We sell vacuum motion equipment from a catalogue to laboratories and builders of small process chambers. They need a motor-driven, bellows-sealed linear actuator that hangs under a chamber and raises the wafer pedestal to its process height. The customer's controller supplies 48 V motor power and 24 V for sensors through one plug.

The chamber port is DN250 CF and the pedestal port DN160 CF, both to ASTM E2734. The pedestal's heater wires and one argon line at 1 bar must reach it at room pressure. Its quarter-inch gas stub stands 21 mm off the lift axis; the customer's hose has a quarter-inch face-seal fitting.

If power fails, the pedestal must stay where it is. A laboratory technician must be able to change the bellows without cutting a weld.

We are a precision machine shop. Our boring bars cannot cut a face hidden behind a rim, and this volume pays for no patterns or moulds.

| Item | Target or limit |
|---|---|
| Volume | 300 a year |
| Stroke, speed | 75 mm, 8 mm/s |
| Thrust | 900 N rated, 1,200 N peak |
| Payload | 10 kg, centred |
| Smallest commanded move | 3 µm or finer |
| Hard stop beyond each end position | within 3 mm |
| Life | 400,000 trips out and back |
| Depth below the chamber port's face | 620 mm |
| Width | inside the 305 mm port flange, its bolts reachable |
| Mass | 35 kg, for two people to lift |
| Helium leak | 1 × 10⁻⁸ mbar·l/s |
| Temperature | port flange up to 80 °C, room 15 to 35 °C |
| Works cost | 4,000 euros |

The designer's answer:

## Air pushes harder than the pedestal weighs

A bellows 90 mm outside and 68 mm inside has a mean diameter of 79 mm, so one atmosphere pushes the shaft into the chamber with π/4 × 79² × 0.101 = 495 N. The payload weighs 98 N, the moving parts about 80 N. The bellows should add about 80 N when compressed and 16 N when stretched. Drawing back with no payload is the worst normal case: 495 − 80 + 16 = 431 N. The 900 N rating covers it twice.

With vacuum on, at least 495 − 178 − 80 = 237 N still points into the chamber. The drive nut therefore stays on one thread flank, and backlash does not reach the pedestal.

## A bellows short enough for the room below

The travel is 75 mm plus 1.5 mm to a hard stop at each end, 78 mm in all. A formed bellows takes up perhaps a quarter of its length, so it would be about 310 mm long. That is some 135 mm more than here, and the unit would be about 690 mm deep against 620 allowed. I buy an edge-welded stainless core with 80 convolutions, which works between 99.5 and 177.5 mm and is rated from 90 to 185 mm.

Welding the core straight to the flange would save a seal, but changing it would mean cutting. Instead the core is welded to two turned 316 ends and becomes one spare part. Six vented M4 screws pull the fixed end onto an FKM O-ring in the base flange. The moving end slips over the shaft with a second O-ring. FKM stands 80 °C easily.

## The gas stub sets the shaft

The gas outlet is 10.9 mm across and stands 21 mm off the axis, so it reaches 26.45 mm out. A shaft bore of 54 mm lets it pass with 0.55 mm to spare. With a 3 mm wall the 316 shaft is 60 mm outside. Its inside stays at room pressure and leaves space for the heater wires.

The shaft is welded to the pedestal flange and held in a split clamp on the carriage. Four M5 screws at about 5 kN each give roughly 2 × 0.15 × 20 kN = 6 kN of grip.

## The screw stands beside the shaft

A screw on the lift axis would block the wires and the gas line. Two screws, one on each side, would balance the load but need a belt and a second set of bearings. One screw 42 mm off the axis costs less. The guide pays for it: 900 N × 42 mm = 38 N m, or 540 N on each of two blocks 70 mm apart. A bought size 15 profile rail carries that.

## A screw that holds without a brake

A ball screw would need less torque, but the air would drive it backwards when power fails, and a brake adds cost and wiring. A sliding Tr10 × 2 screw in C45 has a lead angle of atan(2 / 9π) = 4.0°. Its friction angle is about 7.7° in service and 5.9° on fresh grease, so it locks itself.

- **Torque:** at 34% efficiency, 900 N takes 900 × 0.002 / (2π × 0.34) = 0.84 N m at the screw. The small 48 V stepper gives about 0.38 N m at full speed, so it cannot drive directly. A longer motor could, but a half step would then be 2 mm / 400 = 5 µm.
- **Gears:** 20 and 58 teeth give 2.9:1. The motor then needs 0.31 N m at 696 rpm, and a half step is 1.7 µm. Both gears are 42CrMo4.
- **Nut:** phosphor bronze. About 10.6 working turns of 28 mm² carry 900 N at 3 MPa.
- **Buckling:** with 177 mm free and a 7.5 mm root, even pinned ends give about 10 kN.
- **Bearings:** two 8 × 22 × 7 angular-contact bearings. One loaded at 0.87 × 900 = 783 N, with C = 3.2 kN, lasts (3,200/783)³ = 68 million turns. At 75 turns a trip that is 0.9 million trips, less a part for the gears' side force of about 60 N.

A stalled motor can press with its full holding torque of 0.6 N m. On fresh grease the screw is 40% efficient and then pushes with 0.6 × 2.9 × 0.95 × 2π × 0.40 / 0.002 = about 2,100 N. At the extended end air adds 495 N, less 160 N for the moving parts' weight and the compressed bellows, so that stop sees about 2,400 N. The structure is sized for only 2,200 N and must be sized again before release.

## A tower cut from plate

A cast frame needs a pattern that 300 units do not repay. I mill two feet, two gussets, a back plate and a channelled column from 6061-T6 stock, and screw them together. They weigh about 5.7 kg. In steel they would weigh 16.5 kg and bring the unit to 39 kg, over the limit.

The gussets taper from 146 to 28.5 mm and leave the front open for the clamp and bellows. The feet have clipped corners, so a 16 mm washer on any port bolt clears them by about 4.5 mm. Column, carriage and drive housing are hard anodised.

## Knife edges this shop can cut

Both flanges are turned from 304. The sealing flank of a CF knife edge lies behind the gasket rim, where our boring bars cannot go. It is milled in one unbroken spiral and lapped. The O-ring grooves inside the moving bellows end and the gas outlet also have a wall behind a rim, so they are milled with small disc cutters.

## Ends of travel, wires and hose

Two slotted photo sensors mark the ends, each with a bent flag and a slotted bracket. Beyond them, an M6 cap screw on a post meets the drive housing, and an M6 set screw in the column's end wall meets the carriage. Both have locknuts.

The motor cable and two sensor cables stay on the frame and end in one nine-pole plug. The customer's gas hose and heater wires move with the carriage. The gas line is a 316 tube with a welded elbow; the elbow's foot is screwed to the clamp block and takes the hose's pull.

## Building it and changing the bellows

1. Screw the finished bellows into the base flange and pass the welded shaft up through it.
2. Build the column, rail, carriage, screw, gears and motor on the back plate.
3. Add the front gusset and foot, lower the tower onto two dowels and bolt it down.
4. Slide the rear side up to the back plate and screw it where it stands, so no tolerance forces the tower.
5. Clamp the shaft, let the gas line down it, then fit the rear flag, sensors and harness.

To change the bellows, take the unit off the chamber, lift out the gas line, open the clamp, draw the shaft out on the vacuum side and undo six screws. Two 50 mm pins on the pedestal flange keep the bellows from overstretching while the clamp is open.

## Check against the brief

- **Volume, 300 a year:** no piece needs a mould or pattern, but the shop's capacity is not shown; the machining and lapping hours for each unit must be worked out.
- **Stroke and speed:** met, 75 mm and 8 mm/s.
- **Rated thrust:** met by calculation at full speed, 0.31 of 0.38 N m.
- **Peak thrust:** 1,200 N takes 0.41 N m and the motor gives about 0.42 at a crawl. At full speed it reaches only about 1,120 N. Missed at speed; to be tested at a crawl. Before release a longer motor, for which the 67 mm of depth left over has room, must give more than 0.41 N m at 696 rpm, with a margin, and the structure must be sized again for its higher stall forces.
- **Payload:** met, 10 kg. With the chamber vented, the payload, moving parts and compressed bellows take 98 + 80 + 80 = 258 N of the rated 900 N.
- **Smallest commanded move:** met in half steps, 1.7 µm. A full step is 3.4 µm, so the controller must drive half steps.
- **Hard stops:** met, 1.5 mm at both ends against 3 mm allowed.
- **Life:** against 400,000 trips, the bearings reach somewhat under 0.9 million at full rated thrust and the bellows is rated for 1 million; wear of the greased nut and gears is to be tested.
- **Depth:** met, about 553 mm over the motor's cable loop.
- **Width:** met; the tower reaches 130 mm from the axis, inside the bolt heads.
- **Mass:** met, about 28 kg by estimate.
- **Ports, gas and supply:** met as drawn, with 32 bolt holes on 284 mm and 20 on 181 mm, a quarter-inch argon line 21 mm off the axis, and one plug that carries 2.8 A on 5 A poles.
- **Holding without power:** met by calculation; strong vibration is to be tested.
- **Bellows change:** met, no weld is cut.
- **Leak:** to be tested with a short helium spray, where the lapped knife edges are the doubtful place. Missed in lasting helium: once it has soaked into the two FKM O-rings, they pass roughly 10⁻⁶ mbar·l/s by estimate. I chose them because they can be changed without cutting. Before release the buyer must say whether the limit also holds in lasting helium; if so, both must give way to metal-sealed joints, at a higher cost, and whether one fits round the shaft must still be checked.
- **Temperature:** seals suit 80 °C; the sensors' temperature is to be tested.
- **Cost:** not costed; parts and shop hours must be added up against the 4,000 euros before release. The sliding screw without a brake, the single off-axis drive and the plate tower serve it.

The model still has the small motor, the structure sized for 2,200 N and the two FKM O-rings; none of the changes named above is in it yet.

Two weak spots stay open. There is no encoder, so lost steps show only at the two end sensors; the buyer must say whether that is enough or an encoder must be added. The upper stop stands 27 mm beside the screw, so a stall there twists the carriage with about 61 N m, or 870 N sideways on each guide block. The guide, post and carriage must be checked for that when the structure is sized again.

design.py (build123d, millimetres) builds the pieces and their assembly, and ends with product, the parts list, where each made piece names the folder of its shop programs. Its other words: bodies: what moves as one, the first standing still; joins: how the copies of a body hold; joints: a tree, each at 0 in the pose drawn; flexible: thin and springy; stops: copies that meet at the end of a range; couples: gears, screws, belts and cables; springs: their two ends; cables: drawn only; order: each copy with the way it comes from, and how far; show: about six seconds of the product at work; stands: false if it is held, hung or bolted down; mounted: what a wall, door or bench holds; part_of: the larger machine; carries: the load of its use; yearly: how many are made in a year; spec: the ratings, loads, sizes and flows of such a product; drives: what moves each axis; tools: tool points with their payload. Part 1 of 3:

FILE: design.py
import math
from dataclasses import dataclass, replace

from build123d import *


UP, DOWN, RIGHT, LEFT, FRONT, REAR = (0, 0, 1), (0, 0, -1), (1, 0, 0), (-1, 0, 0), (0, -1, 0), (0, 1, 0)
STANDING = (Align.CENTER, Align.CENTER, Align.MIN)
HANGING = (Align.CENTER, Align.CENTER, Align.MAX)
LEAD_IN = 0.5
SLIP = 0.06  # off the spigot of a slip fit

# Metric screws
PITCH = {3: 0.5, 4: 0.7, 5: 0.8, 6: 1, 8: 1.25}
CLEARANCE = {3: 3.4, 4: 4.5, 5: 5.5, 6: 6.6, 8: 9}
COUNTERBORE = {4: 7.5, 5: 9.5, 6: 11}
CAP_HEAD = {4: (7, 3), 5: (8.5, 4), 6: (10, 5), 8: (13, 6)}  # ISO 4762: head, key
BUTTON_HEAD = {3: (5.7, 1.65, 2), 4: (7.6, 2.2, 2.5)}  # ISO 7380: head, height, key
THIN_NUT = {6: (10, 3), 8: (13, 4)}  # ISO 4035: across flats, height
SUNK_HEAD = 2.24  # ISO 10642: head by thread

# Travel
STROKE, SPEED = 75, 8
OVERRUN = 1.5  # from each limit sensor to its hard stop

# Knife edges and copper gaskets to ASTM E2734
# The sealing flank lies behind the rim, out of a boring bar's reach: it is milled in one unbroken spiral and lapped
KNIFE_DEPTH, KNIFE_ANGLE, KNIFE_BITE, KNIFE_RELIEF, KNIFE_FLANK, GASKET_T = 0.7, 20, 0.3, 1.4, 1.2, 2
GASKET_PROUD = GASKET_T - KNIFE_DEPTH - KNIFE_BITE
CF_HOLE, RIM_CHAMFER = 8.4, 1
LEAK_GROOVE_W, LEAK_GROOVE_DEPTH = 1.5, 2.5

# Base flange, DN250 CF
BASE_D, BASE_T, BASE_PCD, BASE_BOLTS = 305, 25, 284, 32
BASE_RECESS_D, BASE_KNIFE_D, BASE_GASKET_BORE = 273.3, 266.7, 254
WELL_D = 99
WELL_DEPTH, THROAT = 17, 65
LEAK_GROOVE_ANGLE = 90 + 180 / BASE_BOLTS

# Pedestal flange, DN160 CF
PEDESTAL_D, PEDESTAL_T, PEDESTAL_PCD, PEDESTAL_BOLTS = 203, 17, 181, 20
PEDESTAL_RECESS_D, PEDESTAL_KNIFE_D, PEDESTAL_GASKET_BORE = 171.5, 166.1, 152.6
SHAFT_SOCKET, SHAFT_SPIGOT_D, WIRE_BORE = 5, 59, 26
FLANGE_GAP = 53
PIN_D, PIN_MOUTH, PIN_PCD, PIN_ANGLE, EARTH_ANGLE = 5, 8, 193, 63, 244.5  # two rest pins save the bellows from being overstretched while the shaft is unclamped
PIN_HEIGHT, PIN_SUNK = 50, 10

PEDESTAL_TOP = GASKET_PROUD + PEDESTAL_T
BASE_Z = PEDESTAL_TOP + FLANGE_GAP
BASE_TOP = BASE_Z + BASE_T

# Bellows and its ends: one spare part, screwed into the base flange's well and slipped over the shaft, with an O-ring at each
BELLOWS_D, BELLOWS_PITCH, BELLOWS_TOP = 90, 2.2, 271
BELLOWS_BORE, CONVOLUTIONS, FOIL, BEAD = 68, 80, 0.15, 0.6
BELLOWS_Z = BELLOWS_TOP - CONVOLUTIONS * BELLOWS_PITCH
WELD_LIP, WELD_NECK_D, CHILL_RING_W = 0.35, 86, 1.6  # each end has a thin lip that melts with the foil, and room behind it for the welder's chill ring
MOVING_END_D, MOVING_END_TOP_D, MOVING_RIM_TOP = 87, 83, 4
MOVING_END_FLOAT, SHAFT_SEAL, SHAFT_SEAL_Z, SHAFT_SEAL_W = 0.2, (59, 2), 1.5, 2.65  # O-ring: bore, cord
FIXED_FLANGE_T, BASE_SEAL, BASE_SEAL_H = 13, (92, 2.5), 1.9
BELLOWS_PCD, BELLOWS_SCREWS, SCREW_VENT = 78, 6, 1
BUSH_D, BUSH_H, BUSH_PLAY, BUSH_SEAT, BUSH_VENTS, VENT_D = 70, 12, 1.2, 12.2, 4, 4

# Carriage and shaft block
CARRIAGE_Z, CARRIAGE_H, CLAMP_H, CARRIAGE_W = 281, 137, 88, 84
CARRIAGE_BACK, CARRIAGE_CREST, CARRIAGE_FACE = -48.5, -34, -0.5
BLOCK_BACK, BLOCK_FACE = 3, 41
CLAMP_SCREW_Y, CLAMP_SCREW_INSET = 35.5, 10
CLAMP_SCREW_SUNK, GUIDE_SCREW_SEAT, TONGUE_W, GUIDE_SHOULDER = 23, -36, 50, 4
CARRIAGE_TOP, CLAMP_TOP = CARRIAGE_Z + CARRIAGE_H, CARRIAGE_Z + CLAMP_H

# Hollow shaft
SHAFT_D, SHAFT_SEAT_D = 60, 58
SHAFT_BORE, SHAFT_SHOULDER_Z, SEAL_RAMP_D, SEAL_RAMP_L = 54, BELLOWS_TOP + 8, 59, 1.4
KEY_PIN_D, KEY_PIN_L, KEY_PIN_SUNK, KEY_PIN_Z = 6, 10, 7.5, CARRIAGE_Z + 30  # off the block's middle, so that the block goes on one way only
SHAFT_Z = PEDESTAL_TOP - SHAFT_SOCKET
SHAFT_L = CLAMP_TOP - LEAD_IN - SHAFT_Z

# Gas line: welded up on its own, let down the shaft, and screwed to the shaft block by its elbow
GAS_X, GAS_Z, GAS_D, GAS_WALL = 21, 393.5, 6.35, 0.9  # quarter-inch tube
ELBOW, GAS_NUT_X = 12.7, 46
ELBOW_FOOT_L, ELBOW_FOOT_T, ELBOW_FILLET, ELBOW_SCREW_Y, GAS_WAY, WELD_SOCKET_D, WELD_SOCKET = 66, 5, 5.5, 27, 4.5, 6.4, 3
GAS_HOLE, OUTLET_L, OUTLET_STUB = 11, 14, 8
OUTLET_BORE, OUTLET_DEPTH, OUTLET_SEAL, OUTLET_SEAL_D, OUTLET_SEAL_Z, OUTLET_SEAL_W = 6.5, 10, (6, 1.5), 8.7, 3, 2  # takes the pedestal's quarter-inch tube stub
OUTLET_Z = GASKET_PROUD + KNIFE_RELIEF
GAS_TUBE_Z = OUTLET_Z + OUTLET_L + OUTLET_STUB
GAS_TUBE_L = CLAMP_TOP + WELD_SOCKET - GAS_TUBE_Z
ELBOW_H = GAS_Z + ELBOW / 2 - CLAMP_TOP

# Tower
TOWER_BACK, TOWER_HALF, TOWER_TOP = -111, 68, 486
FOOT_L, FOOT_T, FOOT_H, FOOT_TOE, FOOT_CLIP, FOOT_FILLET, FOOT_CORNER = 152, 16, 34, 28, 24, 4, 3
FOOT_BOLT_X, FOOT_BOLT_Y, FOOT_BOLT_PITCH, FOOT_BOLTS, FOOT_WASHER_T = -90, 80, 40, 4, 1.6
GUSSET_TOP_W, GUSSET_CORNER, GUSSET_BACK_CORNER = 28.5, 5, 2
GUARD_HOLE_X, GUARD_HOLE_Z = -81, (210, 260, 419, 464)  # free tapped holes for the host's guard
GUSSET_T, REBATE, BACK_T, BACK_Z = 16, 12, 12, 182
DOWEL_SLOT_L, DOWEL_SLOT_W, DOWEL_SLOT_DEPTH = 1.5, 6.02, 9
GUSSET_Z = BASE_TOP + FOOT_H
GUSSET_H = TOWER_TOP - GUSSET_Z
TAPER = (FOOT_L - GUSSET_TOP_W) / (GUSSET_H + FOOT_H - FOOT_T)
GUSSET_W = GUSSET_TOP_W + TAPER * GUSSET_H
BACK_W, BACK_H = 2 * (TOWER_HALF - GUSSET_T + REBATE), TOWER_TOP - BACK_Z

# Column, and its size 15 profile rail guide
COLUMN_FACE, COLUMN_W, COLUMN_TOP, COLUMN_CHAMFER = -50, 72, 492, 1
CHANNEL_W, CHANNEL_CORNER, END_WALL, RAIL_SEAT, RAIL_SHOULDER, RAIL_GROOVE_W, RAIL_GROOVE_CORNER, RAIL_GROOVE_END = 52, 10, 12, -90, 1.5, 17, 6, 1
RAIL_W, RAIL_H, RAIL_L, RAIL_Z, RAIL_PITCH, RAIL_END, RAIL_SUNK = 15, 15, 220, 203, 60, 20, 5.3
GUIDE_H, GUIDE_W, GUIDE_L, GUIDE_BODY_L, GUIDE_SKIRT, GUIDE_HOLES, GUIDE_Z = 28, 34, 61.4, 39.4, 4.3, 26, (314, 384)
COLUMN_BACK = TOWER_BACK + BACK_T
COLUMN_DEPTH, COLUMN_L = COLUMN_FACE - COLUMN_BACK, COLUMN_TOP - BACK_Z
CHANNEL_DEPTH = COLUMN_FACE - RAIL_SEAT - RAIL_SHOULDER
TONGUE_BACK = RAIL_SEAT + GUIDE_H

# Gears and lead screw, Tr10 x 2 to ISO 2904
SCREW_X, SCREW_D = -42, 10
MODULE, PINION_TEETH, GEAR_TEETH, SHIFT, BACKLASH = 0.5, 20, 58, 0.3, 0.04
PINION_W, PINION_L, GEAR_W, GEAR_L, GEAR_HUB, GEAR_BORE, SHAFT_FLAT, SET_SCREW_INSET = 7, 21, 6, 14, 16, 6.5, 0.5, 4
LEAD, SCREW_ROOT, NUT_BORE, NUT_ROOT, GROOVE_TIP, FLANK_ANGLE = 2, 7.5, 8, 10.5, 0.65, 30
SCREW_Z, THREAD_L, THREAD_RELIEF, LOCK_PITCH, LOCK_THREAD_L, FINE_RELIEF = 301, 108, 4, 0.75, 10, 2
MOTOR_X = SCREW_X - MODULE * (PINION_TEETH + GEAR_TEETH) / 2
PINION_TIP, GEAR_TIP = MODULE * (PINION_TEETH + 2 + 2 * SHIFT), MODULE * (GEAR_TEETH + 2 - 2 * SHIFT)

# Nut sleeve, drive nut, greasing and hard stops
SLEEVE_D, SLEEVE_H = 15, 38
SLEEVE_BORE, SLEEVE_BODY_D, SLEEVE_BODY_L, SLEEVE_FLANGE_D, SLEEVE_FLANGE_T, SLEEVE_FLATS = 11, 19, 31, 35, 3, 19.5
NUT_THREAD, NUT_PITCH, NUT_L, NUT_HEAD_D, NUT_HEAD_H, NUT_FLATS, NUT_SOCKET, NUT_TAPPED = 16, 1, 24, 18.5, 5, 17, 24, 21
SLEEVE_SEAT_DEPTH, SCREW_WELL_D, SCREW_WELL_DEPTH, EAR_Y = 42, 12.5, 120, 13.5
# Grease runs from the nipple on the rear flank through the sleeve into a gallery round the nut, and from there into its thread
GALLERY_D, GALLERY_L, GREASE_HOLE, GREASE_Z = 16.2, 6, 2.5, CARRIAGE_TOP - SLEEVE_BODY_L + 4
NIPPLE_PAD, NIPPLE_SUNK, NIPPLE_PAD_CORNER = 18, 3, 4
VENT_X, VENT_Y = -50.5, -20.5  # air and spent grease leave the screw's well here, away from the sensors
VENT_WAY_Z = CARRIAGE_TOP - SLEEVE_SEAT_DEPTH + 3
POST_X, POST_Y, POST_D, POST_H = -41, 27, 14, 40
POST_STUD, POST_TAPPED, POST_FLATS, POST_FLAT_H, LOWER_STOP_X, STOP_THREAD = 11, 14, 12, 8, -57, 6

# Drive housing and motor
HOUSING_L, HOUSING_H, CASE_H, HOUSING_CORNER, CASE_CHAMFER = 65, 32, 36, 3, 1
BEARING_BORE, BEARING_D, BEARING_W, INNER_RING_D, OUTER_RING_BORE, SCREW_PASSAGE = 8, 22, 7, 12.5, 18, 15
CAP_D, CAP_T, CAP_SPIGOT, CAP_FLATS, CAP_EAR_Y, SPACER_L = 36, 3.5, 3, 25, 14.5, 7.5
CAP_GAP = 0.7  # the cap still clamps a pair that is 0.5 under its width
GEAR_ROOM_W, GEAR_ROOM_H, GEAR_ROOM_BACK, GEAR_ROOM_CORNER, HUB_ROOM_W, HUB_ROOM_H, PINION_PASSAGE = 38, 21, 11, 6, 20, 30, 16
COVER_T, COVER_W, COVER_H, COVER_CORNER = 3.5, 54, 57, 4
COVER_POCKET_W, COVER_POCKET_H, COVER_POCKET_DEPTH, COVER_POCKET_CORNER = 22, 11, 2.5, 3.5
MOTOR_D, MOTOR_L, END_BELL_H, MOTOR_PCD, LOCK_WASHER_T = 61, 36, 8, 54, 1.2
PILOT_D, PILOT_H, PILOT_DEPTH, MOTOR_SHAFT_D, MOTOR_SHAFT_L = 38.1, 1.6, 2, 6.35, 24  # pilot and shaft as NEMA 23
HOUSING_FACE = MOTOR_X + HOUSING_L / 2
CASE_Z = COLUMN_TOP + HOUSING_H
MOTOR_Z = CASE_Z + CASE_H
BEARING_TOP = CASE_Z - CAP_SPIGOT
BEARING_Z = BEARING_TOP - 2 * BEARING_W
LOCKNUT_Z = BEARING_TOP + SPACER_L
GEAR_Z = LOCKNUT_Z + 2 * THIN_NUT[8][1] + 0.5
SCREW_L = GEAR_Z + GEAR_L - SCREW_Z

# Limit sensors, their brackets and flags; bracket sizes run from the middle of the sensor's seat
SENSOR_X, SENSOR_Y, SENSOR_Z, SENSOR_HOLES, SENSOR_BASE_H, SENSOR_H, SENSOR_PLUG_H = -8.5, 57, 312, 19, 7, 15, 12
BRACKET_T, BRACKET_HALF, BRACKET_H, BRACKET_REACH, BRACKET_TAIL, BRACKET_STEP, BRACKET_CORNER, BRACKET_BEND = 3, 13, 25, 16, 35, 5, 3, 1.5
BRACKET_CLIP_W, BRACKET_CLIP_H, BRACKET_SCREW_X, BRACKET_SCREW_Z, BRACKET_SLOT = 16, 11, (-30.5, -17), -15, 2
POCKET_DEPTH, POCKET_H, POCKET_CORNER, POCKET_PLAY = 3, 31, 4, 0.5
FLAG_T, FLAG_H, FLAG_BASE, FLAG_VANE, FLAG_SCREW_X, FLAG_SCREW_PITCH, FLAG_SLOT = 1, 20, 15, 8.5, 10.5, 10, 1.5
SENSOR_DROP = STROKE + FLAG_H  # the rear sensor sits so much lower on its gusset's slope
FLAG_Z = SENSOR_Z + SENSOR_BASE_H / 2 - FLAG_H / 2

# Harness
CABLE_D, MOTOR_CABLE_D, TIE_BORE, HOOD_L, HOOD_W, HOOD_T = 4.5, 4, 12.4, 42, 23, 16
SOCKET_X, SOCKET_Z, SOCKET_L, SOCKET_T, SOCKET_EAR, SOCKET_EAR_T, SOCKET_HOLES = -62, 553, 16, 9, 8.5, 2, 8
CLIP_X, CLIP_W, CLIP_T = -42, 8, 1

# Where each piece's own origin lies in the product
BASE_AT, PEDESTAL_AT, SHAFT_AT = Vector(0, 0, BASE_Z), Vector(0, 0, GASKET_PROUD), Vector(0, 0, SHAFT_Z)
FIXED_END_AT, ELBOW_AT, OUTLET_AT = Vector(0, 0, BASE_TOP - WELL_DEPTH), Vector(GAS_X, 0, CLAMP_TOP), Vector(GAS_X, 0, OUTLET_Z)
FOOT_AT = {side: Vector(TOWER_BACK, side * TOWER_HALF, BASE_TOP) for side in (-1, 1)}
GUSSET_AT = {side: Vector(TOWER_BACK, side * TOWER_HALF, GUSSET_Z) for side in (-1, 1)}
BACK_AT, COLUMN_AT, CARRIAGE_AT = Vector(TOWER_BACK, 0, BACK_Z), Vector(COLUMN_BACK, 0, BACK_Z), Vector(0, 0, CARRIAGE_Z)
HOUSING_AT, CASE_AT, MOTOR_AT = Vector(MOTOR_X, 0, COLUMN_TOP), Vector(MOTOR_X, 0, CASE_Z), Vector(MOTOR_X, 0, MOTOR_Z)
COVER_AT, CAP_AT, SCREW_AT = Vector(HOUSING_FACE, 0, COLUMN_TOP), Vector(SCREW_X, 0, BEARING_TOP), Vector(SCREW_X, 0, SCREW_Z)
GEAR_AT, PINION_AT = Vector(SCREW_X, 0, GEAR_Z), Vector(MOTOR_X, 0, GEAR_Z - (PINION_W - GEAR_W) / 2)
SLEEVE_AT = Vector(SCREW_X, 0, CARRIAGE_TOP - SLEEVE_BODY_L)
NUT_AT = SLEEVE_AT - (0, 0, NUT_HEAD_H)
NIPPLE_AT = Vector(SCREW_X, CARRIAGE_W / 2 - NIPPLE_SUNK, GREASE_Z)
POST_AT = Vector(POST_X, POST_Y, CARRIAGE_TOP - POST_STUD)
SENSOR_AT = {-1: Vector(SENSOR_X, -SENSOR_Y, SENSOR_Z), 1: Vector(SENSOR_X + round(TAPER * SENSOR_DROP), SENSOR_Y, SENSOR_Z - SENSOR_DROP)}
BRACKET_OUT = TOWER_HALF - POCKET_DEPTH + BRACKET_T - SENSOR_Y
FLAG_AT = {side: Vector(SENSOR_AT[side].X, side * CARRIAGE_W / 2, FLAG_Z) for side in (-1, 1)}
CLIP_AT = Vector(CLIP_X, COLUMN_W / 2 + CLIP_T + MOTOR_CABLE_D / 2, SOCKET_Z)
TIE_AT = Plane((43, -54, 410), x_dir=(0.3, 0, 1), z_dir=(1, 0, -0.3))
HOOD_AT = Plane((67, -74, 340), x_dir=(9, 4.5, -1.5), z_dir=(-4, 20, 36))


# Screw and dowel patterns, shared by the pieces that they join
def circle(pcd, count, z, start=0, x=0):
    angles = [math.radians(start + 360 * k / count) for k in range(count)]
    return [(x + pcd / 2 * math.cos(a), pcd / 2 * math.sin(a), z) for a in angles]


def rest_pins(z):
    return circle(PIN_PCD, 2, z, PIN_ANGLE)


def earth_screws(z):  # for the pedestal's earth strap
    return circle(PEDESTAL_PCD, 1, z, EARTH_ANGLE)


def bellows_screws(z):
    return circle(BELLOWS_PCD, BELLOWS_SCREWS, z)


def elbow_screws(z):
    return [(GAS_X, side * ELBOW_SCREW_Y, z) for side in (-1, 1)]


def foot_bolts(z, sides=(-1, 1)):
    return [(FOOT_BOLT_X + k * FOOT_BOLT_PITCH, side * FOOT_BOLT_Y, z) for side in sides for k in range(FOOT_BOLTS)]


def foot_dowels(z):  # in the front foot only, in a hole and a slot; the rear side takes its place from the back plate
    return [(FOOT_BOLT_X + k * FOOT_BOLT_PITCH, -FOOT_BOLT_Y, z) for k in (0.5, 2.5)]


def gusset_screws(z, sides=(-1, 1)):
    return [(x, side * (TOWER_HALF - GUSSET_T / 2), z) for side in sides for x in (-86, -36, 14)]


def gusset_dowels(z, sides=(-1, 1)):
    return [(x, side * (TOWER_HALF - GUSSET_T / 2), z) for side in sides for x in (-70, -2)]


def back_screws(x, sides=(-1, 1)):
    return [(x, side * (BACK_W - REBATE) / 2, z) for side in sides for z in (196, 288, 380, 472)]


def column_screws(x):
    return [(x, side * (COLUMN_W + CHANNEL_W) / 4, z) for side in (-1, 1) for z in (196, 288, 380, 460)]


def column_dowels(x):
    return [(x, -(COLUMN_W + CHANNEL_W) / 4, z) for z in (216, 440)]


def rail_screws(x):
    return [(x, 0, RAIL_Z + z) for z in range(RAIL_END, RAIL_L, RAIL_PITCH)]


def guide_screws(x):
    return [(x, side * GUIDE_HOLES / 2, z + end * GUIDE_HOLES / 2) for z in GUIDE_Z for end in (-1, 1) for side in (-1, 1)]


def clamp_screws(x):
    return [(x, side * CLAMP_SCREW_Y, z) for side in (-1, 1) for z in (CARRIAGE_Z + CLAMP_SCREW_INSET, CLAMP_TOP - CLAMP_SCREW_INSET)]


def housing_rim(z, offsets):
    return [(MOTOR_X + x, side * (COLUMN_W / 2 - 5.5), z) for side in (-1, 1) for x in offsets]


def housing_screws(z):
    return housing_rim(z, (-16, 6))


def housing_dowels(z):
    return housing_rim(z, (-5,))


def case_dowels(z):
    return housing_rim(z, (16,))


def case_screws(z):
    return housing_rim(z, (-26, 26))


def cover_screws(x):  # one stands out of the rectangle, so that the cover goes on one way only
    return [(x, side * (COVER_W / 2 - 4.5), COLUMN_TOP + z) for side, z in ((-1, 8), (1, 16), (-1, 50), (1, 50))]


def ear_screws(z, y=EAR_Y):
    return [(SCREW_X, side * y, z) for side in (-1, 1)]


def motor_screws(z):
    return circle(MOTOR_PCD, 4, z, 45, MOTOR_X)


def socket_screws(y):
    return [(SOCKET_X + end * SOCKET_HOLES / 2, y, SOCKET_Z - SOCKET_EAR) for end in (-1, 1)]


def clip_screws(y):
    return [(CLIP_X, y, SOCKET_Z - SOCKET_EAR)]


def bracket_screws(side, y):
    return [(SENSOR_AT[side].X + x, side * y, SENSOR_AT[side].Z + BRACKET_SCREW_Z) for x in BRACKET_SCREW_X]


def sensor_screws(side, rise):
    return [SENSOR_AT[side] + (end * SENSOR_HOLES / 2, 0, rise) for end in (-1, 1)]


def flag_screws(side, rise):
    return [FLAG_AT[side] + (side * FLAG_SCREW_X, side * rise, end * FLAG_SCREW_PITCH / 2) for end in (-1, 1)]


@dataclass(frozen=True)
class Holes:
    """Like holes: their mouths, the way that the mouths face, and their sizes."""
    name: str
    mouths: list
    way: tuple
    d: float
    depth: float
    through: bool = False
    thread: int = 0
    thread_depth: float = 0
    ream: float = 0
    ream_depth: float = 0
    counterbore: float = 0
    counterbore_depth: float = 0
    countersink: float = 0


def tapped(name, mouths, way, m, depth, through=False, drilled=0, mouth=0.3):
    deep = depth if through else drilled or depth + 3 * PITCH[m]
    return Holes(name, mouths, way, round(m - PITCH[m] + 0.01, 1), deep, through, thread=m, thread_depth=depth, countersink=mouth and m + 2 * mouth)


def clearance(name, mouths, way, m, depth, sunk=0, countersink=0):
    return Holes(name, mouths, way, CLEARANCE[m], depth, True, counterbore=sunk and COUNTERBORE[m], counterbore_depth=sunk, countersink=countersink)


def reamed(name, mouths, way, d, depth, slip=False, pilot=1, tight=0.01, mouth=0):
    return Holes(name, mouths, way, d - 0.2, depth + pilot, ream=d + (0.02 if slip else -tight), ream_depth=depth, countersink=mouth or d + 0.8)


def own(origin, *sets):
    """Hole sets given in the product's frame, as the piece with that origin has them."""
    return [replace(holes, mouths=[Vector(mouth) - origin for mouth in holes.mouths]) for holes in sets]


BASE_HOLES = own(
    BASE_AT,
    Holes("chamber bolts", circle(BASE_PCD, BASE_BOLTS, BASE_TOP), UP, CF_HOLE, BASE_T, True, countersink=10),
    tapped("foot bolts", foot_bolts(BASE_TOP), UP, 8, 14.5, drilled=17),
    reamed("foot dowels", foot_dowels(BASE_TOP), UP, 6, 8),
    clearance("bellows screws", bellows_screws(BASE_Z + KNIFE_RELIEF), DOWN, 4, BASE_T - WELL_DEPTH - KNIFE_RELIEF))
FIXED_END_HOLES = own(FIXED_END_AT, tapped("bellows screws", bellows_screws(FIXED_END_AT.Z), DOWN, 4, 6.5))
PEDESTAL_HOLES = own(
    PEDESTAL_AT,
    Holes("pedestal bolts", circle(PEDESTAL_PCD, PEDESTAL_BOLTS, PEDESTAL_TOP), UP, CF_HOLE, PEDESTAL_T, True, countersink=9),
    Holes("gas outlet", [(GAS_X, 0, SHAFT_Z)], UP, GAS_HOLE, SHAFT_Z - OUTLET_Z, True, countersink=GAS_HOLE + 0.8),
    reamed("rest pins", rest_pins(PEDESTAL_TOP), UP, PIN_D, PIN_SUNK, pilot=PEDESTAL_T - PIN_SUNK, tight=0.03, mouth=PIN_MOUTH),  # drilled through, so that no air stays trapped
    tapped("earth screw", earth_screws(PEDESTAL_TOP), UP, 3, 7.5, drilled=PEDESTAL_T))
# The key pin's hole is drilled after the pedestal flange is welded on, in a jig that takes its angle from that flange's bolt holes.
SHAFT_HOLES = own(SHAFT_AT, Holes("key pin", [(SHAFT_SEAT_D / 2, 0, KEY_PIN_Z)], RIGHT, KEY_PIN_D + 0.1, 4, True, countersink=KEY_PIN_D + 0.7))
ELBOW_HOLES = own(
    ELBOW_AT,
    Holes("gas tube", [ELBOW_AT], DOWN, GAS_WAY, GAS_Z + 1.5 - CLAMP_TOP, counterbore=WELD_SOCKET_D, counterbore_depth=WELD_SOCKET),
    Holes("gas gland", [(GAS_X + ELBOW / 2, 0, GAS_Z)], RIGHT, GAS_WAY, ELBOW / 2 + 1.5, counterbore=WELD_SOCKET_D, counterbore_depth=WELD_SOCKET),
    clearance("elbow screws", elbow_screws(CLAMP_TOP), DOWN, 4, ELBOW_FOOT_T))
FOOT_HOLES = {side: own(
    FOOT_AT[side],
    clearance("foot bolts", foot_bolts(BASE_TOP, [side]), DOWN, 8, FOOT_T),
    *[reamed("foot dowel", foot_dowels(BASE_TOP)[:1], DOWN, 6, DOWEL_SLOT_DEPTH, slip=True)] * (side < 0),
    clearance("gusset screws", gusset_screws(BASE_TOP, [side]), DOWN, 6, FOOT_H, sunk=7),
    reamed("gusset dowels", gusset_dowels(GUSSET_Z, [side]), UP, 6, 8)) for side in (-1, 1)}
DOWEL_SLOT_AT = Vector(foot_dowels(BASE_TOP)[1]) - FOOT_AT[-1]
GUSSET_HOLES = {side: own(
    GUSSET_AT[side],
    tapped("guard screws", [(GUARD_HOLE_X, side * TOWER_HALF, z) for z in GUARD_HOLE_Z], (0, side, 0), 5, GUSSET_T, True, mouth=0.6),
    tapped("bracket screws", bracket_screws(side, TOWER_HALF - POCKET_DEPTH), (0, side, 0), 4, GUSSET_T - POCKET_DEPTH, True),
    tapped("gusset screws", gusset_screws(GUSSET_Z, [side]), DOWN, 6, 15),
    reamed("gusset dowels", gusset_dowels(GUSSET_Z, [side]), DOWN, 6, 9, slip=True, pilot=0),
    tapped("back screws", back_screws(COLUMN_BACK, [side]), LEFT, 5, 11.5)) for side in (-1, 1)}
BACK_HOLES = own(
    BACK_AT,
    clearance("frame screws", back_screws(TOWER_BACK) + column_screws(TOWER_BACK), LEFT, 5, BACK_T, sunk=BACK_T / 2),
    reamed("column dowels", column_dowels(COLUMN_BACK), RIGHT, 4, 6))
COLUMN_HOLES = own(
    COLUMN_AT,
    tapped("rail screws", rail_screws(COLUMN_BACK), LEFT, 4, RAIL_SEAT - COLUMN_BACK, True),
    tapped("column screws", column_screws(COLUMN_BACK), LEFT, 5, 11.5),
    reamed("column dowels", column_dowels(COLUMN_BACK), LEFT, 4, 7, slip=True),
    tapped("housing screws", housing_screws(COLUMN_TOP), UP, 4, 10),
    reamed("housing dowels", housing_dowels(COLUMN_TOP), UP, 4, 6, pilot=0),
    tapped("lower stop", [(LOWER_STOP_X, 0, BACK_Z)], DOWN, STOP_THREAD, END_WALL, True))
CARRIAGE_HOLES = own(
    CARRIAGE_AT,
    clearance("guide screws", guide_screws(TONGUE_BACK), LEFT, 4, GUIDE_SCREW_SEAT - TONGUE_BACK),
    Holes("guide screws' heads", guide_screws(CARRIAGE_FACE), RIGHT, 0, 0, counterbore=COUNTERBORE[4], counterbore_depth=CARRIAGE_FACE - GUIDE_SCREW_SEAT),
    tapped("clamp screws", clamp_screws(CARRIAGE_FACE), RIGHT, 5, 13),
    Holes("lead screw well", [(SCREW_X, 0, CARRIAGE_TOP)], UP, SCREW_WELL_D, SCREW_WELL_DEPTH),
    tapped("sleeve screws", ear_screws(CARRIAGE_TOP), UP, 4, 10.5),
    tapped("stop post", [(POST_X, POST_Y, CARRIAGE_TOP)], UP, 6, POST_STUD + 2),
    tapped("grease nipple", [NIPPLE_AT], REAR, 5, 7, drilled=NIPPLE_AT.Y - SLEEVE_BODY_D / 2 + 1),
    tapped("vent plug", [(VENT_X, VENT_Y, CARRIAGE_TOP)], UP, 5, 9, drilled=CARRIAGE_TOP - VENT_WAY_Z + 1.5),
    Holes("vent way", [(VENT_X, -TONGUE_W / 2, VENT_WAY_Z)], FRONT, 2.5, TONGUE_W / 2, thread=3, thread_depth=4),
    tapped("nut lock", [(TONGUE_BACK, 0, NUT_AT.Z + NUT_HEAD_H / 2)], LEFT, 4, 12),
    tapped("flag screws", flag_screws(-1, 0), FRONT, 3, 6.5))
BLOCK_HOLES = own(
    CARRIAGE_AT,
    clearance("clamp screws", clamp_screws(BLOCK_FACE), RIGHT, 5, BLOCK_FACE - BLOCK_BACK, sunk=CLAMP_SCREW_SUNK),
    reamed("key pin", [(SHAFT_SEAT_D / 2 - LEAD_IN, 0, KEY_PIN_Z)], LEFT, KEY_PIN_D, KEY_PIN_SUNK + LEAD_IN, tight=0.02),
    tapped("elbow screws", elbow_screws(CLAMP_TOP), UP, 4, 8.5),
    tapped("flag screws", flag_screws(1, 0), REAR, 3, 6.5))
HOUSING_HOLES = own(
    HOUSING_AT,
    Holes("lead screw", [(SCREW_X, 0, CASE_Z)], UP, SCREW_PASSAGE, HOUSING_H, True),
    clearance("housing screws", housing_screws(CASE_Z), UP, 4, HOUSING_H, sunk=5),
    tapped("case screws", case_screws(CASE_Z), UP, 4, 10.5),
    tapped("cap screws", ear_screws(CASE_Z, CAP_EAR_Y), UP, 3, 9.5),
    reamed("case dowels", case_dowels(CASE_Z), UP, 4, 6),
    reamed("housing dowels", housing_dowels(COLUMN_TOP), DOWN, 4, 7, slip=True),
    tapped("cover screws", cover_screws(HOUSING_FACE)[:2], RIGHT, 3, 7.5))
CASE_HOLES = own(
    CASE_AT,
    Holes("pinion", [MOTOR_AT], UP, PINION_PASSAGE, CASE_H - HUB_ROOM_H, True),
    clearance("case screws", case_screws(MOTOR_Z), UP, 4, CASE_H, sunk=5),
    tapped("motor screws", motor_screws(MOTOR_Z), UP, 4, 9.5),
    reamed("case dowels", case_dowels(CASE_Z), DOWN, 4, 7, slip=True),
    tapped("cover screws", cover_screws(HOUSING_FACE)[2:], RIGHT, 3, 7.5),
    tapped("socket and clip screws", socket_screws(COLUMN_W / 2) + clip_screws(COLUMN_W / 2), REAR, 3, 9))
COVER_HOLES = own(COVER_AT, clearance("cover screws", cover_screws(HOUSING_FACE + COVER_T), RIGHT, 3, COVER_T, countersink=3 * SUNK_HEAD))
CAP_HOLES = own(CAP_AT, clearance("cap screws", ear_screws(CASE_Z + CAP_GAP + CAP_T, CAP_EAR_Y), UP, 3, CAP_T))
SLEEVE_HOLES = own(
    SLEEVE_AT,
    clearance("sleeve screws", ear_screws(CARRIAGE_TOP), DOWN, 4, SLEEVE_FLANGE_T),
    # through both walls, so that the sleeve goes in either way round
    *[Holes("grease", [(SCREW_X, side * SLEEVE_BODY_D / 2, GREASE_Z)], (0, side, 0), GREASE_HOLE, 2, True) for side in (-1, 1)])
NUT_HOLES = own(NUT_AT, Holes("grease", [(SCREW_X, NUT_THREAD / 2, GREASE_Z)], REAR, GREASE_HOLE, NUT_THREAD / 2 - 3, True))
PINION_HOLES = [tapped("set screw", [(PINION_TIP / 2, 0, PINION_L - SET_SCREW_INSET)], RIGHT, 3, PINION_TIP / 2 - 2, True, mouth=0)]
GEAR_HOLES = [tapped("set screw", [(GEAR_HUB / 2, 0, GEAR_L - SET_SCREW_INSET)], RIGHT, 4, GEAR_HUB / 2 - 2, True, mouth=0)]
POST_HOLES = [tapped("stop screw", [(0, 0, POST_STUD + POST_H)], UP, STOP_THREAD, POST_TAPPED)]
BRACKET_HOLES = own(SENSOR_AT[-1], tapped("sensor screws", sensor_screws(-1, 0), UP, 3, BRACKET_T, True, mouth=0))


# Sections of the turned pieces: corners (diameter, height) or (diameter, height, chamfer), from the lower face up
def knife_face(knife_d, recess_d):
    """A CF sealing face, from the rim's land inward."""
    floor = KNIFE_DEPTH + KNIFE_FLANK * math.tan(math.radians(KNIFE_ANGLE))
    return [(recess_d, 0), (recess_d, floor), (knife_d + 2 * KNIFE_FLANK, floor), (knife_d, KNIFE_DEPTH), (knife_d, KNIFE_RELIEF)]


def plain(d, length, edge=LEAD_IN):
    return [(d, 0, edge), (d, length, edge)]


BASE_OUTSIDE = plain(BASE_D, BASE_T, RIM_CHAMFER)
BASE_INSIDE = [*knife_face(BASE_KNIFE_D, BASE_RECESS_D), (THROAT, KNIFE_RELIEF, LEAD_IN), (THROAT, BASE_T - WELL_DEPTH, LEAD_IN),
               (WELL_D, BASE_T - WELL_DEPTH), (WELL_D, BASE_T, LEAD_IN)]
PEDESTAL_OUTSIDE = plain(PEDESTAL_D, PEDESTAL_T)
PEDESTAL_INSIDE = [*knife_face(PEDESTAL_KNIFE_D, PEDESTAL_RECESS_D), (WIRE_BORE, KNIFE_RELIEF, RIM_CHAMFER), (WIRE_BORE, PEDESTAL_T - SHAFT_SOCKET, RIM_CHAMFER),
                   (SHAFT_SPIGOT_D, PEDESTAL_T - SHAFT_SOCKET), (SHAFT_SPIGOT_D, PEDESTAL_T, LEAD_IN)]
SHAFT_SHOULDER = SHAFT_SHOULDER_Z - SHAFT_Z
SHAFT_OUTSIDE = [(SHAFT_SPIGOT_D - SLIP, 0, LEAD_IN), (SHAFT_SPIGOT_D - SLIP, SHAFT_SOCKET), (SHAFT_D, SHAFT_SOCKET), (SHAFT_D, SHAFT_SHOULDER - SEAL_RAMP_L),
                 (SEAL_RAMP_D, SHAFT_SHOULDER), (SHAFT_SEAT_D, SHAFT_SHOULDER), (SHAFT_SEAT_D, SHAFT_L, LEAD_IN)]
SHAFT_INSIDE = [(SHAFT_BORE, 0), (SHAFT_BORE, SHAFT_L, 0.3)]
FIXED_END_H = BELLOWS_Z - FIXED_END_AT.Z
FIXED_END_OUTSIDE = [(BASE_SEAL[0], 0, 0.3), (BASE_SEAL[0], BASE_SEAL_H), (WELL_D - SLIP, BASE_SEAL_H, 0.3), (WELL_D - SLIP, FIXED_FLANGE_T, LEAD_IN),
                     (BELLOWS_D, FIXED_FLANGE_T), (BELLOWS_D, FIXED_END_H)]
FIXED_END_INSIDE = [(BUSH_D, 0, LEAD_IN), (BUSH_D, BUSH_SEAT), (THROAT, BUSH_SEAT), (THROAT, FIXED_END_H, LEAD_IN)]
# The moving end lies on the shaft's shoulder, under the clamp, and turns freely on the shaft: nothing twists the bellows.
MOVING_END_H, MOVING_SEAT = CARRIAGE_Z - MOVING_END_FLOAT - BELLOWS_TOP, SHAFT_SHOULDER_Z - BELLOWS_TOP
MOVING_END_OUTSIDE = [(BELLOWS_D, 0), (BELLOWS_D, MOVING_RIM_TOP, 1), (MOVING_END_D, MOVING_RIM_TOP), (MOVING_END_TOP_D, MOVING_END_H)]
MOVING_END_INSIDE = [(SHAFT_D + SLIP, 0, LEAD_IN), (SHAFT_D + SLIP, MOVING_SEAT), (SHAFT_SEAT_D + 0.2, MOVING_SEAT), (SHAFT_SEAT_D + 0.2, MOVING_END_H, 0.3)]
OUTLET_OUTSIDE = [(GAS_HOLE - 0.1, 0, 1), (GAS_HOLE - 0.1, OUTLET_L, LEAD_IN), (GAS_D, OUTLET_L), (GAS_D, OUTLET_L + OUTLET_STUB)]
OUTLET_INSIDE = [(OUTLET_BORE, 0, LEAD_IN), (OUTLET_BORE, OUTLET_DEPTH), (GAS_WAY, OUTLET_DEPTH), (GAS_WAY, OUTLET_L + OUTLET_STUB)]
BUSH_OUTSIDE, BUSH_INSIDE = plain(BUSH_D - 0.1, BUSH_H), plain(SHAFT_D + BUSH_PLAY, BUSH_H)
SLEEVE_L = SLEEVE_BODY_L + SLEEVE_H
SLEEVE_OUTSIDE = [(SLEEVE_BODY_D - SLIP, 0, 0.3), (SLEEVE_BODY_D - SLIP, SLEEVE_BODY_L), (SLEEVE_FLANGE_D, SLEEVE_BODY_L, 0.3),
                  (SLEEVE_FLANGE_D, SLEEVE_BODY_L + SLEEVE_FLANGE_T, 0.3), (SLEEVE_D, SLEEVE_BODY_L + SLEEVE_FLANGE_T), (SLEEVE_D, SLEEVE_L, 1)]
SLEEVE_INSIDE = [(GALLERY_D, 0, 0.2), (GALLERY_D, GALLERY_L), (NUT_THREAD, GALLERY_L), (NUT_THREAD, NUT_TAPPED), (NUT_THREAD - NUT_PITCH, NUT_TAPPED),
                 (NUT_THREAD - NUT_PITCH, NUT_SOCKET), (SLEEVE_BORE, NUT_SOCKET), (SLEEVE_BORE, SLEEVE_L, LEAD_IN)]
NUT_OUTSIDE = [(NUT_HEAD_D, 0, 0.3), (NUT_HEAD_D, NUT_HEAD_H), (NUT_THREAD, NUT_HEAD_H), (NUT_THREAD, NUT_L, 0.7)]
NUT_INSIDE = plain(NUT_BORE, NUT_L, 1.4)  # countersunk past the thread's root
SCREW_OUTSIDE = [(SCREW_D, 0, 1.5), (SCREW_D, BEARING_Z - SCREW_Z), (BEARING_BORE, BEARING_Z - SCREW_Z), (BEARING_BORE, GEAR_Z - SCREW_Z, 0.3),
                 (GEAR_BORE - 0.02, GEAR_Z - SCREW_Z), (GEAR_BORE - 0.02, SCREW_L, LEAD_IN)]
CAP_H = CAP_SPIGOT + CAP_GAP + CAP_T
CAP_OUTSIDE = [(BEARING_D - SLIP, 0, 0.3), (BEARING_D - SLIP, CAP_H - CAP_T), (CAP_D, CAP_H - CAP_T, 0.3), (CAP_D, CAP_H, 0.3)]
CAP_INSIDE = plain(OUTER_RING_BORE, CAP_H, 0.3)
SPACER_OUTSIDE, SPACER_INSIDE = plain(INNER_RING_D - 0.3, SPACER_L, 0.3), plain(BEARING_BORE + 0.1, SPACER_L, 0.3)
POST_OUTSIDE = [(6, 0, 0.7), (6, POST_STUD), (POST_D, POST_STUD, 0.3), (POST_D, POST_STUD + POST_H, 2)]
PINION_OUTSIDE = plain(PINION_TIP, PINION_L, 0.3)  # the hub is as large as the tip circle
PINION_INSIDE = plain(MOTOR_SHAFT_D + 0.02, PINION_L, 0.3)
GEAR_OUTSIDE = [(GEAR_TIP, 0, 0.3), (GEAR_TIP, GEAR_W, 0.3), (GEAR_HUB, GEAR_W), (GEAR_HUB, GEAR_L, LEAD_IN)]
GEAR_INSIDE = plain(GEAR_BORE, GEAR_L, 0.3)

# Turned grooves: floor diameter, mouth diameter, lower wall, width
FIXED_WELD_RELIEF = (WELD_NECK_D, BELLOWS_D, FIXED_FLANGE_T, round(FIXED_END_H - WELD_LIP - FIXED_FLANGE_T, 2))
MOVING_WELD_RELIEF = (WELD_NECK_D, BELLOWS_D, WELD_LIP, CHILL_RING_W)
SHAFT_SEAL_SEAT = (SHAFT_SEAL[0] + 2 * SHAFT_SEAL[1], SHAFT_D, SHAFT_SEAL_Z, SHAFT_SEAL_W)
OUTLET_SEAL_SEAT = (OUTLET_SEAL_D, OUTLET_BORE, OUTLET_SEAL_Z, OUTLET_SEAL_W)
HOB_RUNOUT = (8.8, PINION_TIP, PINION_W, 7)
NUT_RELIEF = (NUT_THREAD - 1.5, NUT_THREAD, NUT_HEAD_H, GALLERY_L)
POST_RELIEF = (4.6, 6, POST_STUD - FINE_RELIEF, FINE_RELIEF)
SCREW_RELIEF = (SCREW_ROOT - 0.2, SCREW_D, THREAD_L, THREAD_RELIEF)
LOCK_RELIEF = (7, BEARING_BORE, GEAR_Z - SCREW_Z - LOCK_THREAD_L - FINE_RELIEF, FINE_RELIEF)


# Features that many pieces share
def facing(way, points):
    """Places at the points, with their z axes along the way."""
    return [Plane(Vector(point), z_dir=way).location for point in points]


def half_section(outside, inside=None):
    """The closed half section as (radius, height) points, with its chamfers cut."""
    corners = [*outside, *reversed(inside or [(0, outside[0][1]), (0, outside[-1][1])])]
    spots, points = [Vector(corner[0] / 2, corner[1]) for corner in corners], []
    for k, (corner, spot) in enumerate(zip(corners, spots)):
        neighbours = (spots[k - 1], spots[(k + 1) % len(spots)])
        points += [spot + (other - spot).normalized() * corner[2] for other in neighbours] if len(corner) > 2 else [spot]
    return [(point.X, point.Y) for point in points]


def turn(outside, inside=None, mode=Mode.ADD):
    with BuildSketch(Plane.XZ) as sketch:
        Polygon(*half_section(outside, inside), align=None)
    revolve(sketch.sketch, Axis.Z, mode=mode)


def groove(floor, mouth, z, width):
    small, large = sorted((floor, mouth))
    turn([(large, z), (large, z + width)], [(small, z), (small, z + width)], Mode.SUBTRACT)


def sink(d, depth, lead_in=0):
    """A flat-bottomed hole down from the current places."""
    Cylinder(d / 2, depth, align=HANGING, mode=Mode.SUBTRACT)
    if lead_in:
        Cone(d / 2, d / 2 + lead_in, lead_in, align=HANGING, mode=Mode.SUBTRACT)


def drill(sets):
    for holes in sets:
        with Locations(*facing(holes.way, holes.mouths)):
            for d, depth in ((holes.d, holes.depth), (holes.thread, holes.thread_depth), (holes.ream, holes.ream_depth), (holes.counterbore, holes.counterbore_depth)):
                if d:
                    sink(d, depth)
            if holes.countersink:
                Cone(holes.d / 4, holes.countersink / 2, holes.countersink / 2 - holes.d / 4, align=HANGING, mode=Mode.SUBTRACT)


def flats(across, z, height, sides=(-1, 1)):
    """Spanner or set-screw flats, square to x."""
    with Locations(*[(side * (across / 2 + 10), 0, z) for side in sides]):
        Box(20, 40, height, align=STANDING, mode=Mode.SUBTRACT)


def hexagon(across, z, height, mode=Mode.ADD):
    with BuildSketch(Plane.XY.offset(z)) as sketch:
        RegularPolygon(across / 2, 6, major_radius=False)
    extrude(sketch.sketch, height, mode=mode)


def trapezoid_thread(root_d, crest_d, length):
    """Cuts a right-handed Tr groove from z = 0 to the length, a turn at a time."""
    root, mouth = root_d / 2, crest_d / 2 + math.copysign(0.2, crest_d - root_d)
    wide = GROOVE_TIP / 2 + abs(mouth - root) * math.tan(math.radians(FLANK_ANGLE / 2))
    with BuildSketch(Plane.XZ) as section:
        Polygon((root, -GROOVE_TIP / 2), (mouth, -wide), (mouth, wide), (root, GROOVE_TIP / 2), align=None)
    with BuildLine() as path:
        Helix(LEAD, LEAD, root)
    one_turn = sweep(section.sketch, path.line, is_frenet=True, mode=Mode.PRIVATE)
    for first in (-LEAD, 0):
        with Locations(*[(0, 0, z) for z in range(first, length + LEAD, 2 * LEAD)]):
            add(one_turn, mode=Mode.SUBTRACT)


def spur_teeth(teeth, shift):
    """The outline of a 20 degree involute gear with that profile shift, with a tooth on +x."""
    pitch = MODULE * teeth / 2
    base, root, tip = pitch * math.cos(math.radians(20)), pitch - (1.25 - shift) * MODULE, pitch + (1.1 + shift) * MODULE
    thickness = MODULE * (math.pi / 2 + 2 * shift * math.tan(math.radians(20))) - BACKLASH

    def involute(r):
        angle = math.acos(min(base / r, 1))
        return math.tan(angle) - angle

    def flank(r, tooth, side):
        angle = 2 * math.pi * tooth / teeth + side * (thickness / (2 * pitch) + involute(pitch) - involute(r))
        return r * math.cos(angle), r * math.sin(angle)

    start = max(base, root)
    with BuildSketch() as sketch:
        with BuildLine():
            for tooth in range(teeth):
                for side in (-1, 1):
                    ThreePointArc(flank(start, tooth, side), flank(pitch, tooth, side), flank(tip, tooth, side))
                    if start > root:
                        Line(flank(root, tooth, side), flank(start, tooth, side))
                Line(flank(tip, tooth, -1), flank(tip, tooth, 1))
                Line(flank(root, tooth, 1), flank(root, tooth + 1, -1))
        make_face()
    return sketch.sketch


def mirrored(piece):
    with BuildPart() as part:
        mirror(piece, about=Plane.XZ)
    return part.part


# The vacuum side
def cf_flange(outside, inside, holes):
    rim, recess = outside[0][0] / 2, inside[0][0] / 2
    with BuildPart() as part:
        turn(outside, inside)
        with BuildSketch():  # two opposed leak-check grooves
            with PolarLocations((rim + recess) / 2, 2, LEAK_GROOVE_ANGLE):
                SlotCenterToCenter(rim - recess, LEAK_GROOVE_W)
        extrude(amount=LEAK_GROOVE_DEPTH, mode=Mode.SUBTRACT)
        drill(holes)
    return part.part


def make_base_flange():
    return cf_flange(BASE_OUTSIDE, BASE_INSIDE, BASE_HOLES)


def make_pedestal_flange():
    return cf_flange(PEDESTAL_OUTSIDE, PEDESTAL_INSIDE, PEDESTAL_HOLES)


def make_shaft():
    with BuildPart() as part:
        turn(SHAFT_OUTSIDE, SHAFT_INSIDE)
        drill(SHAFT_HOLES)
    return part.part


def make_fixed_bellows_end():
    with BuildPart() as part:
        turn(FIXED_END_OUTSIDE, FIXED_END_INSIDE)
        groove(*FIXED_WELD_RELIEF)
        drill(FIXED_END_HOLES)
    return part.part


def make_moving_bellows_end():
    with BuildPart() as part:
        turn(MOVING_END_OUTSIDE, MOVING_END_INSIDE)
        groove(*MOVING_WELD_RELIEF)
        groove(*SHAFT_SEAL_SEAT)
    return part.part


def make_shaft_bush():  # touches the shaft only while the clamp is open; its flutes let the bellows be pumped out
    with BuildPart() as part:
        turn(BUSH_OUTSIDE, BUSH_INSIDE)
        with PolarLocations(SHAFT_D / 2, BUSH_VENTS):
            Cylinder(VENT_D / 2, BUSH_H, align=STANDING, mode=Mode.SUBTRACT)
    return part.part


def make_gas_tube():
    with BuildPart() as part:
        with BuildSketch():
            Circle(GAS_D / 2)
            Circle(GAS_D / 2 - GAS_WALL, mode=Mode.SUBTRACT)
        extrude(amount=GAS_TUBE_L)
    return part.part


def make_gas_outlet():
    with BuildPart() as part:
        turn(OUTLET_OUTSIDE, OUTLET_INSIDE)
        groove(*OUTLET_SEAL_SEAT)
    return part.part


def make_gas_elbow():
    with BuildPart() as part:
        with BuildSketch(Plane.YZ) as outline:
            Rectangle(ELBOW, ELBOW_H, align=(Align.CENTER, Align.MIN))
            Rectangle(ELBOW_FOOT_L, ELBOW_FOOT_T, align=(Align.CENTER, Align.MIN))  # takes the pull of the host's hose and spanners
            fillet(outline.vertices().sort_by_distance((0, ELBOW_FOOT_T))[:2], ELBOW_FILLET)
        extrude(amount=ELBOW / 2, both=True)
        drill(ELBOW_HOLES)
    return part.part

# The tower
def foot():
    """The front foot's body, without its holes."""
    with BuildPart() as part:
        with BuildSketch(Plane.YZ) as section:
            Polygon((-FOOT_TOE, 0), (GUSSET_T, 0), (GUSSET_T, FOOT_H), (0, FOOT_H), (0, FOOT_T), (-FOOT_TOE, FOOT_T), align=None)
            fillet(section.vertices().sort_by_distance((0, FOOT_T))[0], FOOT_FILLET)
        extrude(amount=FOOT_L)
        with BuildSketch() as plan:  # the clipped corner clears the chamber bolts
            Polygon((0, 0), (FOOT_CLIP, -FOOT_TOE), (FOOT_L, -FOOT_TOE), (FOOT_L, GUSSET_T), (0, GUSSET_T), align=None)
            fillet(plan.vertices().sort_by_distance((FOOT_L, -FOOT_TOE))[0], FOOT_CORNER)
        extrude(amount=FOOT_H, mode=Mode.INTERSECT)
        with BuildSketch(Plane.XZ):  # the gusset's slope runs on down the upstand
            Polygon((FOOT_L, FOOT_T), (FOOT_L, FOOT_H), (GUSSET_W, FOOT_H), align=None)
        extrude(amount=GUSSET_T, both=True, mode=Mode.SUBTRACT)
    return part.part


def make_front_foot():
    with BuildPart() as part:
        add(foot())
        drill(FOOT_HOLES[-1])
        with BuildSketch():
            with Locations(DOWEL_SLOT_AT):
                SlotCenterToCenter(DOWEL_SLOT_L, DOWEL_SLOT_W)
        extrude(amount=DOWEL_SLOT_DEPTH, mode=Mode.SUBTRACT)
    return part.part


def make_rear_foot():
    with BuildPart() as part:
        add(mirrored(foot()))
        drill(FOOT_HOLES[1])
    return part.part


def bracket_pocket(side):
    """The closed lower corner of the pocket in which a sensor bracket slides, on its gusset."""
    return SENSOR_AT[side] - GUSSET_AT[side] - (BRACKET_TAIL + POCKET_PLAY, 0, POCKET_H)


def gusset(side):
    corner = bracket_pocket(side)
    with BuildPart() as part:
        with BuildSketch(Plane.XZ) as outline:
            Polygon((0, 0), (GUSSET_W, 0), (GUSSET_TOP_W, GUSSET_H), (0, GUSSET_H), align=None)
            fillet(outline.vertices().sort_by_distance((GUSSET_TOP_W, GUSSET_H))[0], GUSSET_CORNER)
            fillet(outline.vertices().sort_by_distance((0, GUSSET_H))[0], GUSSET_BACK_CORNER)
        extrude(amount=GUSSET_T, dir=(0, -side, 0))
        with Locations((BACK_T / 2, -side * (GUSSET_T - REBATE / 2), 0)):  # rebate for the back plate
            Box(BACK_T, REBATE, GUSSET_H, align=STANDING, mode=Mode.SUBTRACT)
        with BuildSketch(Plane.XZ):
            with Locations((corner.X, corner.Z)):
                RectangleRounded(2 * BRACKET_TAIL, POCKET_H, POCKET_CORNER, align=Align.MIN)
        extrude(amount=POCKET_DEPTH, dir=(0, -side, 0), mode=Mode.SUBTRACT)
        drill(GUSSET_HOLES[side])
    return part.part


def make_front_gusset():
    return gusset(-1)


def make_rear_gusset():
    return gusset(1)


def make_back_plate():
    with BuildPart() as part:
        Box(BACK_T, BACK_W, BACK_H, align=(Align.MIN, Align.CENTER, Align.MIN))
        drill(BACK_HOLES)
    return part.part


def make_column():
    with BuildPart() as part:
        Box(COLUMN_DEPTH, COLUMN_W, COLUMN_L, align=(Align.MIN, Align.CENTER, Align.MIN))
        chamfer(part.edges().filter_by(Axis.Z).group_by(Axis.X)[-1], COLUMN_CHAMFER)
        with BuildSketch(Plane.YZ.offset(COLUMN_DEPTH)):  # channel, open at the top
            with Locations((0, END_WALL)):
                RectangleRounded(CHANNEL_W, COLUMN_L, CHANNEL_CORNER, align=(Align.CENTER, Align.MIN))
        extrude(amount=-CHANNEL_DEPTH, mode=Mode.SUBTRACT)
        with BuildSketch(Plane.YZ.offset(COLUMN_DEPTH - CHANNEL_DEPTH)):  # the rail lies against this groove's front wall
            with Locations((-RAIL_W / 2, END_WALL + RAIL_GROOVE_END)):
                RectangleRounded(RAIL_GROOVE_W, COLUMN_L, RAIL_GROOVE_CORNER, align=Align.MIN)
        extrude(amount=-RAIL_SHOULDER, mode=Mode.SUBTRACT)
        drill(COLUMN_HOLES)
    return part.part


# The carriage
def make_carriage():
    with BuildPart() as part:
        with BuildSketch(Plane.XZ):
            Polygon((CARRIAGE_BACK, 0), (CARRIAGE_FACE, 0), (CARRIAGE_FACE, CLAMP_H), (CARRIAGE_CREST, CARRIAGE_H), (CARRIAGE_BACK, CARRIAGE_H), align=None)
        extrude(amount=CARRIAGE_W / 2, both=True)
        with Locations((TONGUE_BACK, 0, 0)):  # the tongue reaches the guide blocks in the column's channel
            Box(CARRIAGE_BACK - TONGUE_BACK, TONGUE_W, CARRIAGE_H, align=(Align.MIN, Align.CENTER, Align.MIN))
        with BuildSketch() as shoulder:  # the guide blocks' reference sides lie against it
            with Locations((TONGUE_BACK, -GUIDE_W / 2)):
                Rectangle(GUIDE_SHOULDER, (TONGUE_W - GUIDE_W) / 2, align=Align.MAX)
            chamfer(shoulder.vertices().sort_by_distance((TONGUE_BACK - GUIDE_SHOULDER, -GUIDE_W / 2))[0], LEAD_IN)
        extrude(amount=CARRIAGE_H)
        with BuildSketch(Plane.XZ.offset(-NIPPLE_AT.Y)):  # the sunk nipple passes the rear gusset
            with Locations((SCREW_X + NIPPLE_PAD / 2, GREASE_Z - CARRIAGE_Z)):
                RectangleRounded(NIPPLE_PAD + NIPPLE_PAD_CORNER, NIPPLE_PAD, NIPPLE_PAD_CORNER, align=(Align.MAX, Align.CENTER))
        extrude(amount=NIPPLE_SUNK, dir=REAR, mode=Mode.SUBTRACT)
        Cylinder(SHAFT_SEAT_D / 2, CARRIAGE_H, align=STANDING, mode=Mode.SUBTRACT)
        Cone(SHAFT_SEAT_D / 2 + RIM_CHAMFER, SHAFT_SEAT_D / 2, RIM_CHAMFER, align=STANDING, mode=Mode.SUBTRACT)
        with Locations((SCREW_X, 0, CARRIAGE_H)):
            sink(SLEEVE_BODY_D, SLEEVE_SEAT_DEPTH, LEAD_IN)
        drill(CARRIAGE_HOLES)
    return part.part


def make_shaft_block():
    with BuildPart() as part:
        with Locations((BLOCK_BACK, 0, 0)):
            Box(BLOCK_FACE - BLOCK_BACK, CARRIAGE_W, CLAMP_H, align=(Align.MIN, Align.CENTER, Align.MIN))
        Cylinder(SHAFT_SEAT_D / 2, CLAMP_H, align=STANDING, mode=Mode.SUBTRACT)
        drill(BLOCK_HOLES)
    return part.part


def make_nut_sleeve():
    with BuildPart() as part:
        turn(SLEEVE_OUTSIDE, SLEEVE_INSIDE)
        flats(SLEEVE_FLATS, SLEEVE_BODY_L, SLEEVE_FLANGE_T)
        drill(SLEEVE_HOLES)
    return part.part


def make_drive_nut():
    with BuildPart() as part:
        turn(NUT_OUTSIDE, NUT_INSIDE)
        groove(*NUT_RELIEF)
        flats(NUT_FLATS, 0, NUT_HEAD_H)
        trapezoid_thread(NUT_ROOT, NUT_BORE, NUT_L)
        drill(NUT_HOLES)
    return part.part


def make_stop_post():
    with BuildPart() as part:
        turn(POST_OUTSIDE)
        groove(*POST_RELIEF)
        flats(POST_FLATS, POST_STUD, POST_FLAT_H)
        drill(POST_HOLES)
    return part.part


# The drive
def make_lead_screw():
    with BuildPart() as part:
        turn(SCREW_OUTSIDE)
        groove(*SCREW_RELIEF)
        groove(*LOCK_RELIEF)
        flats(GEAR_BORE - 2 * SHAFT_FLAT, SCREW_L - 2 * SET_SCREW_INSET, 2 * SET_SCREW_INSET, sides=[1])
        trapezoid_thread(SCREW_ROOT, SCREW_D, THREAD_L)
    return part.part


def make_bearing_housing():
    with BuildPart() as part:
        with BuildSketch():
            RectangleRounded(HOUSING_L, COLUMN_W, HOUSING_CORNER)
        extrude(amount=HOUSING_H)
        with Locations((SCREW_X - MOTOR_X, 0, HOUSING_H)):  # H7 seat of the thrust pair
            sink(BEARING_D, CASE_Z - BEARING_Z, LEAD_IN)
        drill(HOUSING_HOLES)
    return part.part


def make_gear_case():
    with BuildPart() as part:
        with BuildSketch():
            RectangleRounded(HOUSING_L, COLUMN_W, HOUSING_CORNER)
        extrude(amount=CASE_H)
        chamfer(part.edges().group_by(Axis.Z)[-1], CASE_CHAMFER)
        with BuildSketch():  # room for the gears, open toward the cover
            with Locations((-GEAR_ROOM_BACK, 0)):
                RectangleRounded(HOUSING_L, GEAR_ROOM_W, GEAR_ROOM_CORNER, align=(Align.MIN, Align.CENTER))
        extrude(amount=GEAR_ROOM_H, mode=Mode.SUBTRACT)
        with BuildSketch():  # room for their hubs
            with Locations(((SCREW_X - MOTOR_X) / 2, 0)):
                SlotCenterToCenter(SCREW_X - MOTOR_X, HUB_ROOM_W)
        extrude(amount=HUB_ROOM_H, mode=Mode.SUBTRACT)
        with Locations((0, 0, CASE_H)):
            sink(PILOT_D, PILOT_DEPTH, LEAD_IN)
        drill(CASE_HOLES)
    return part.part
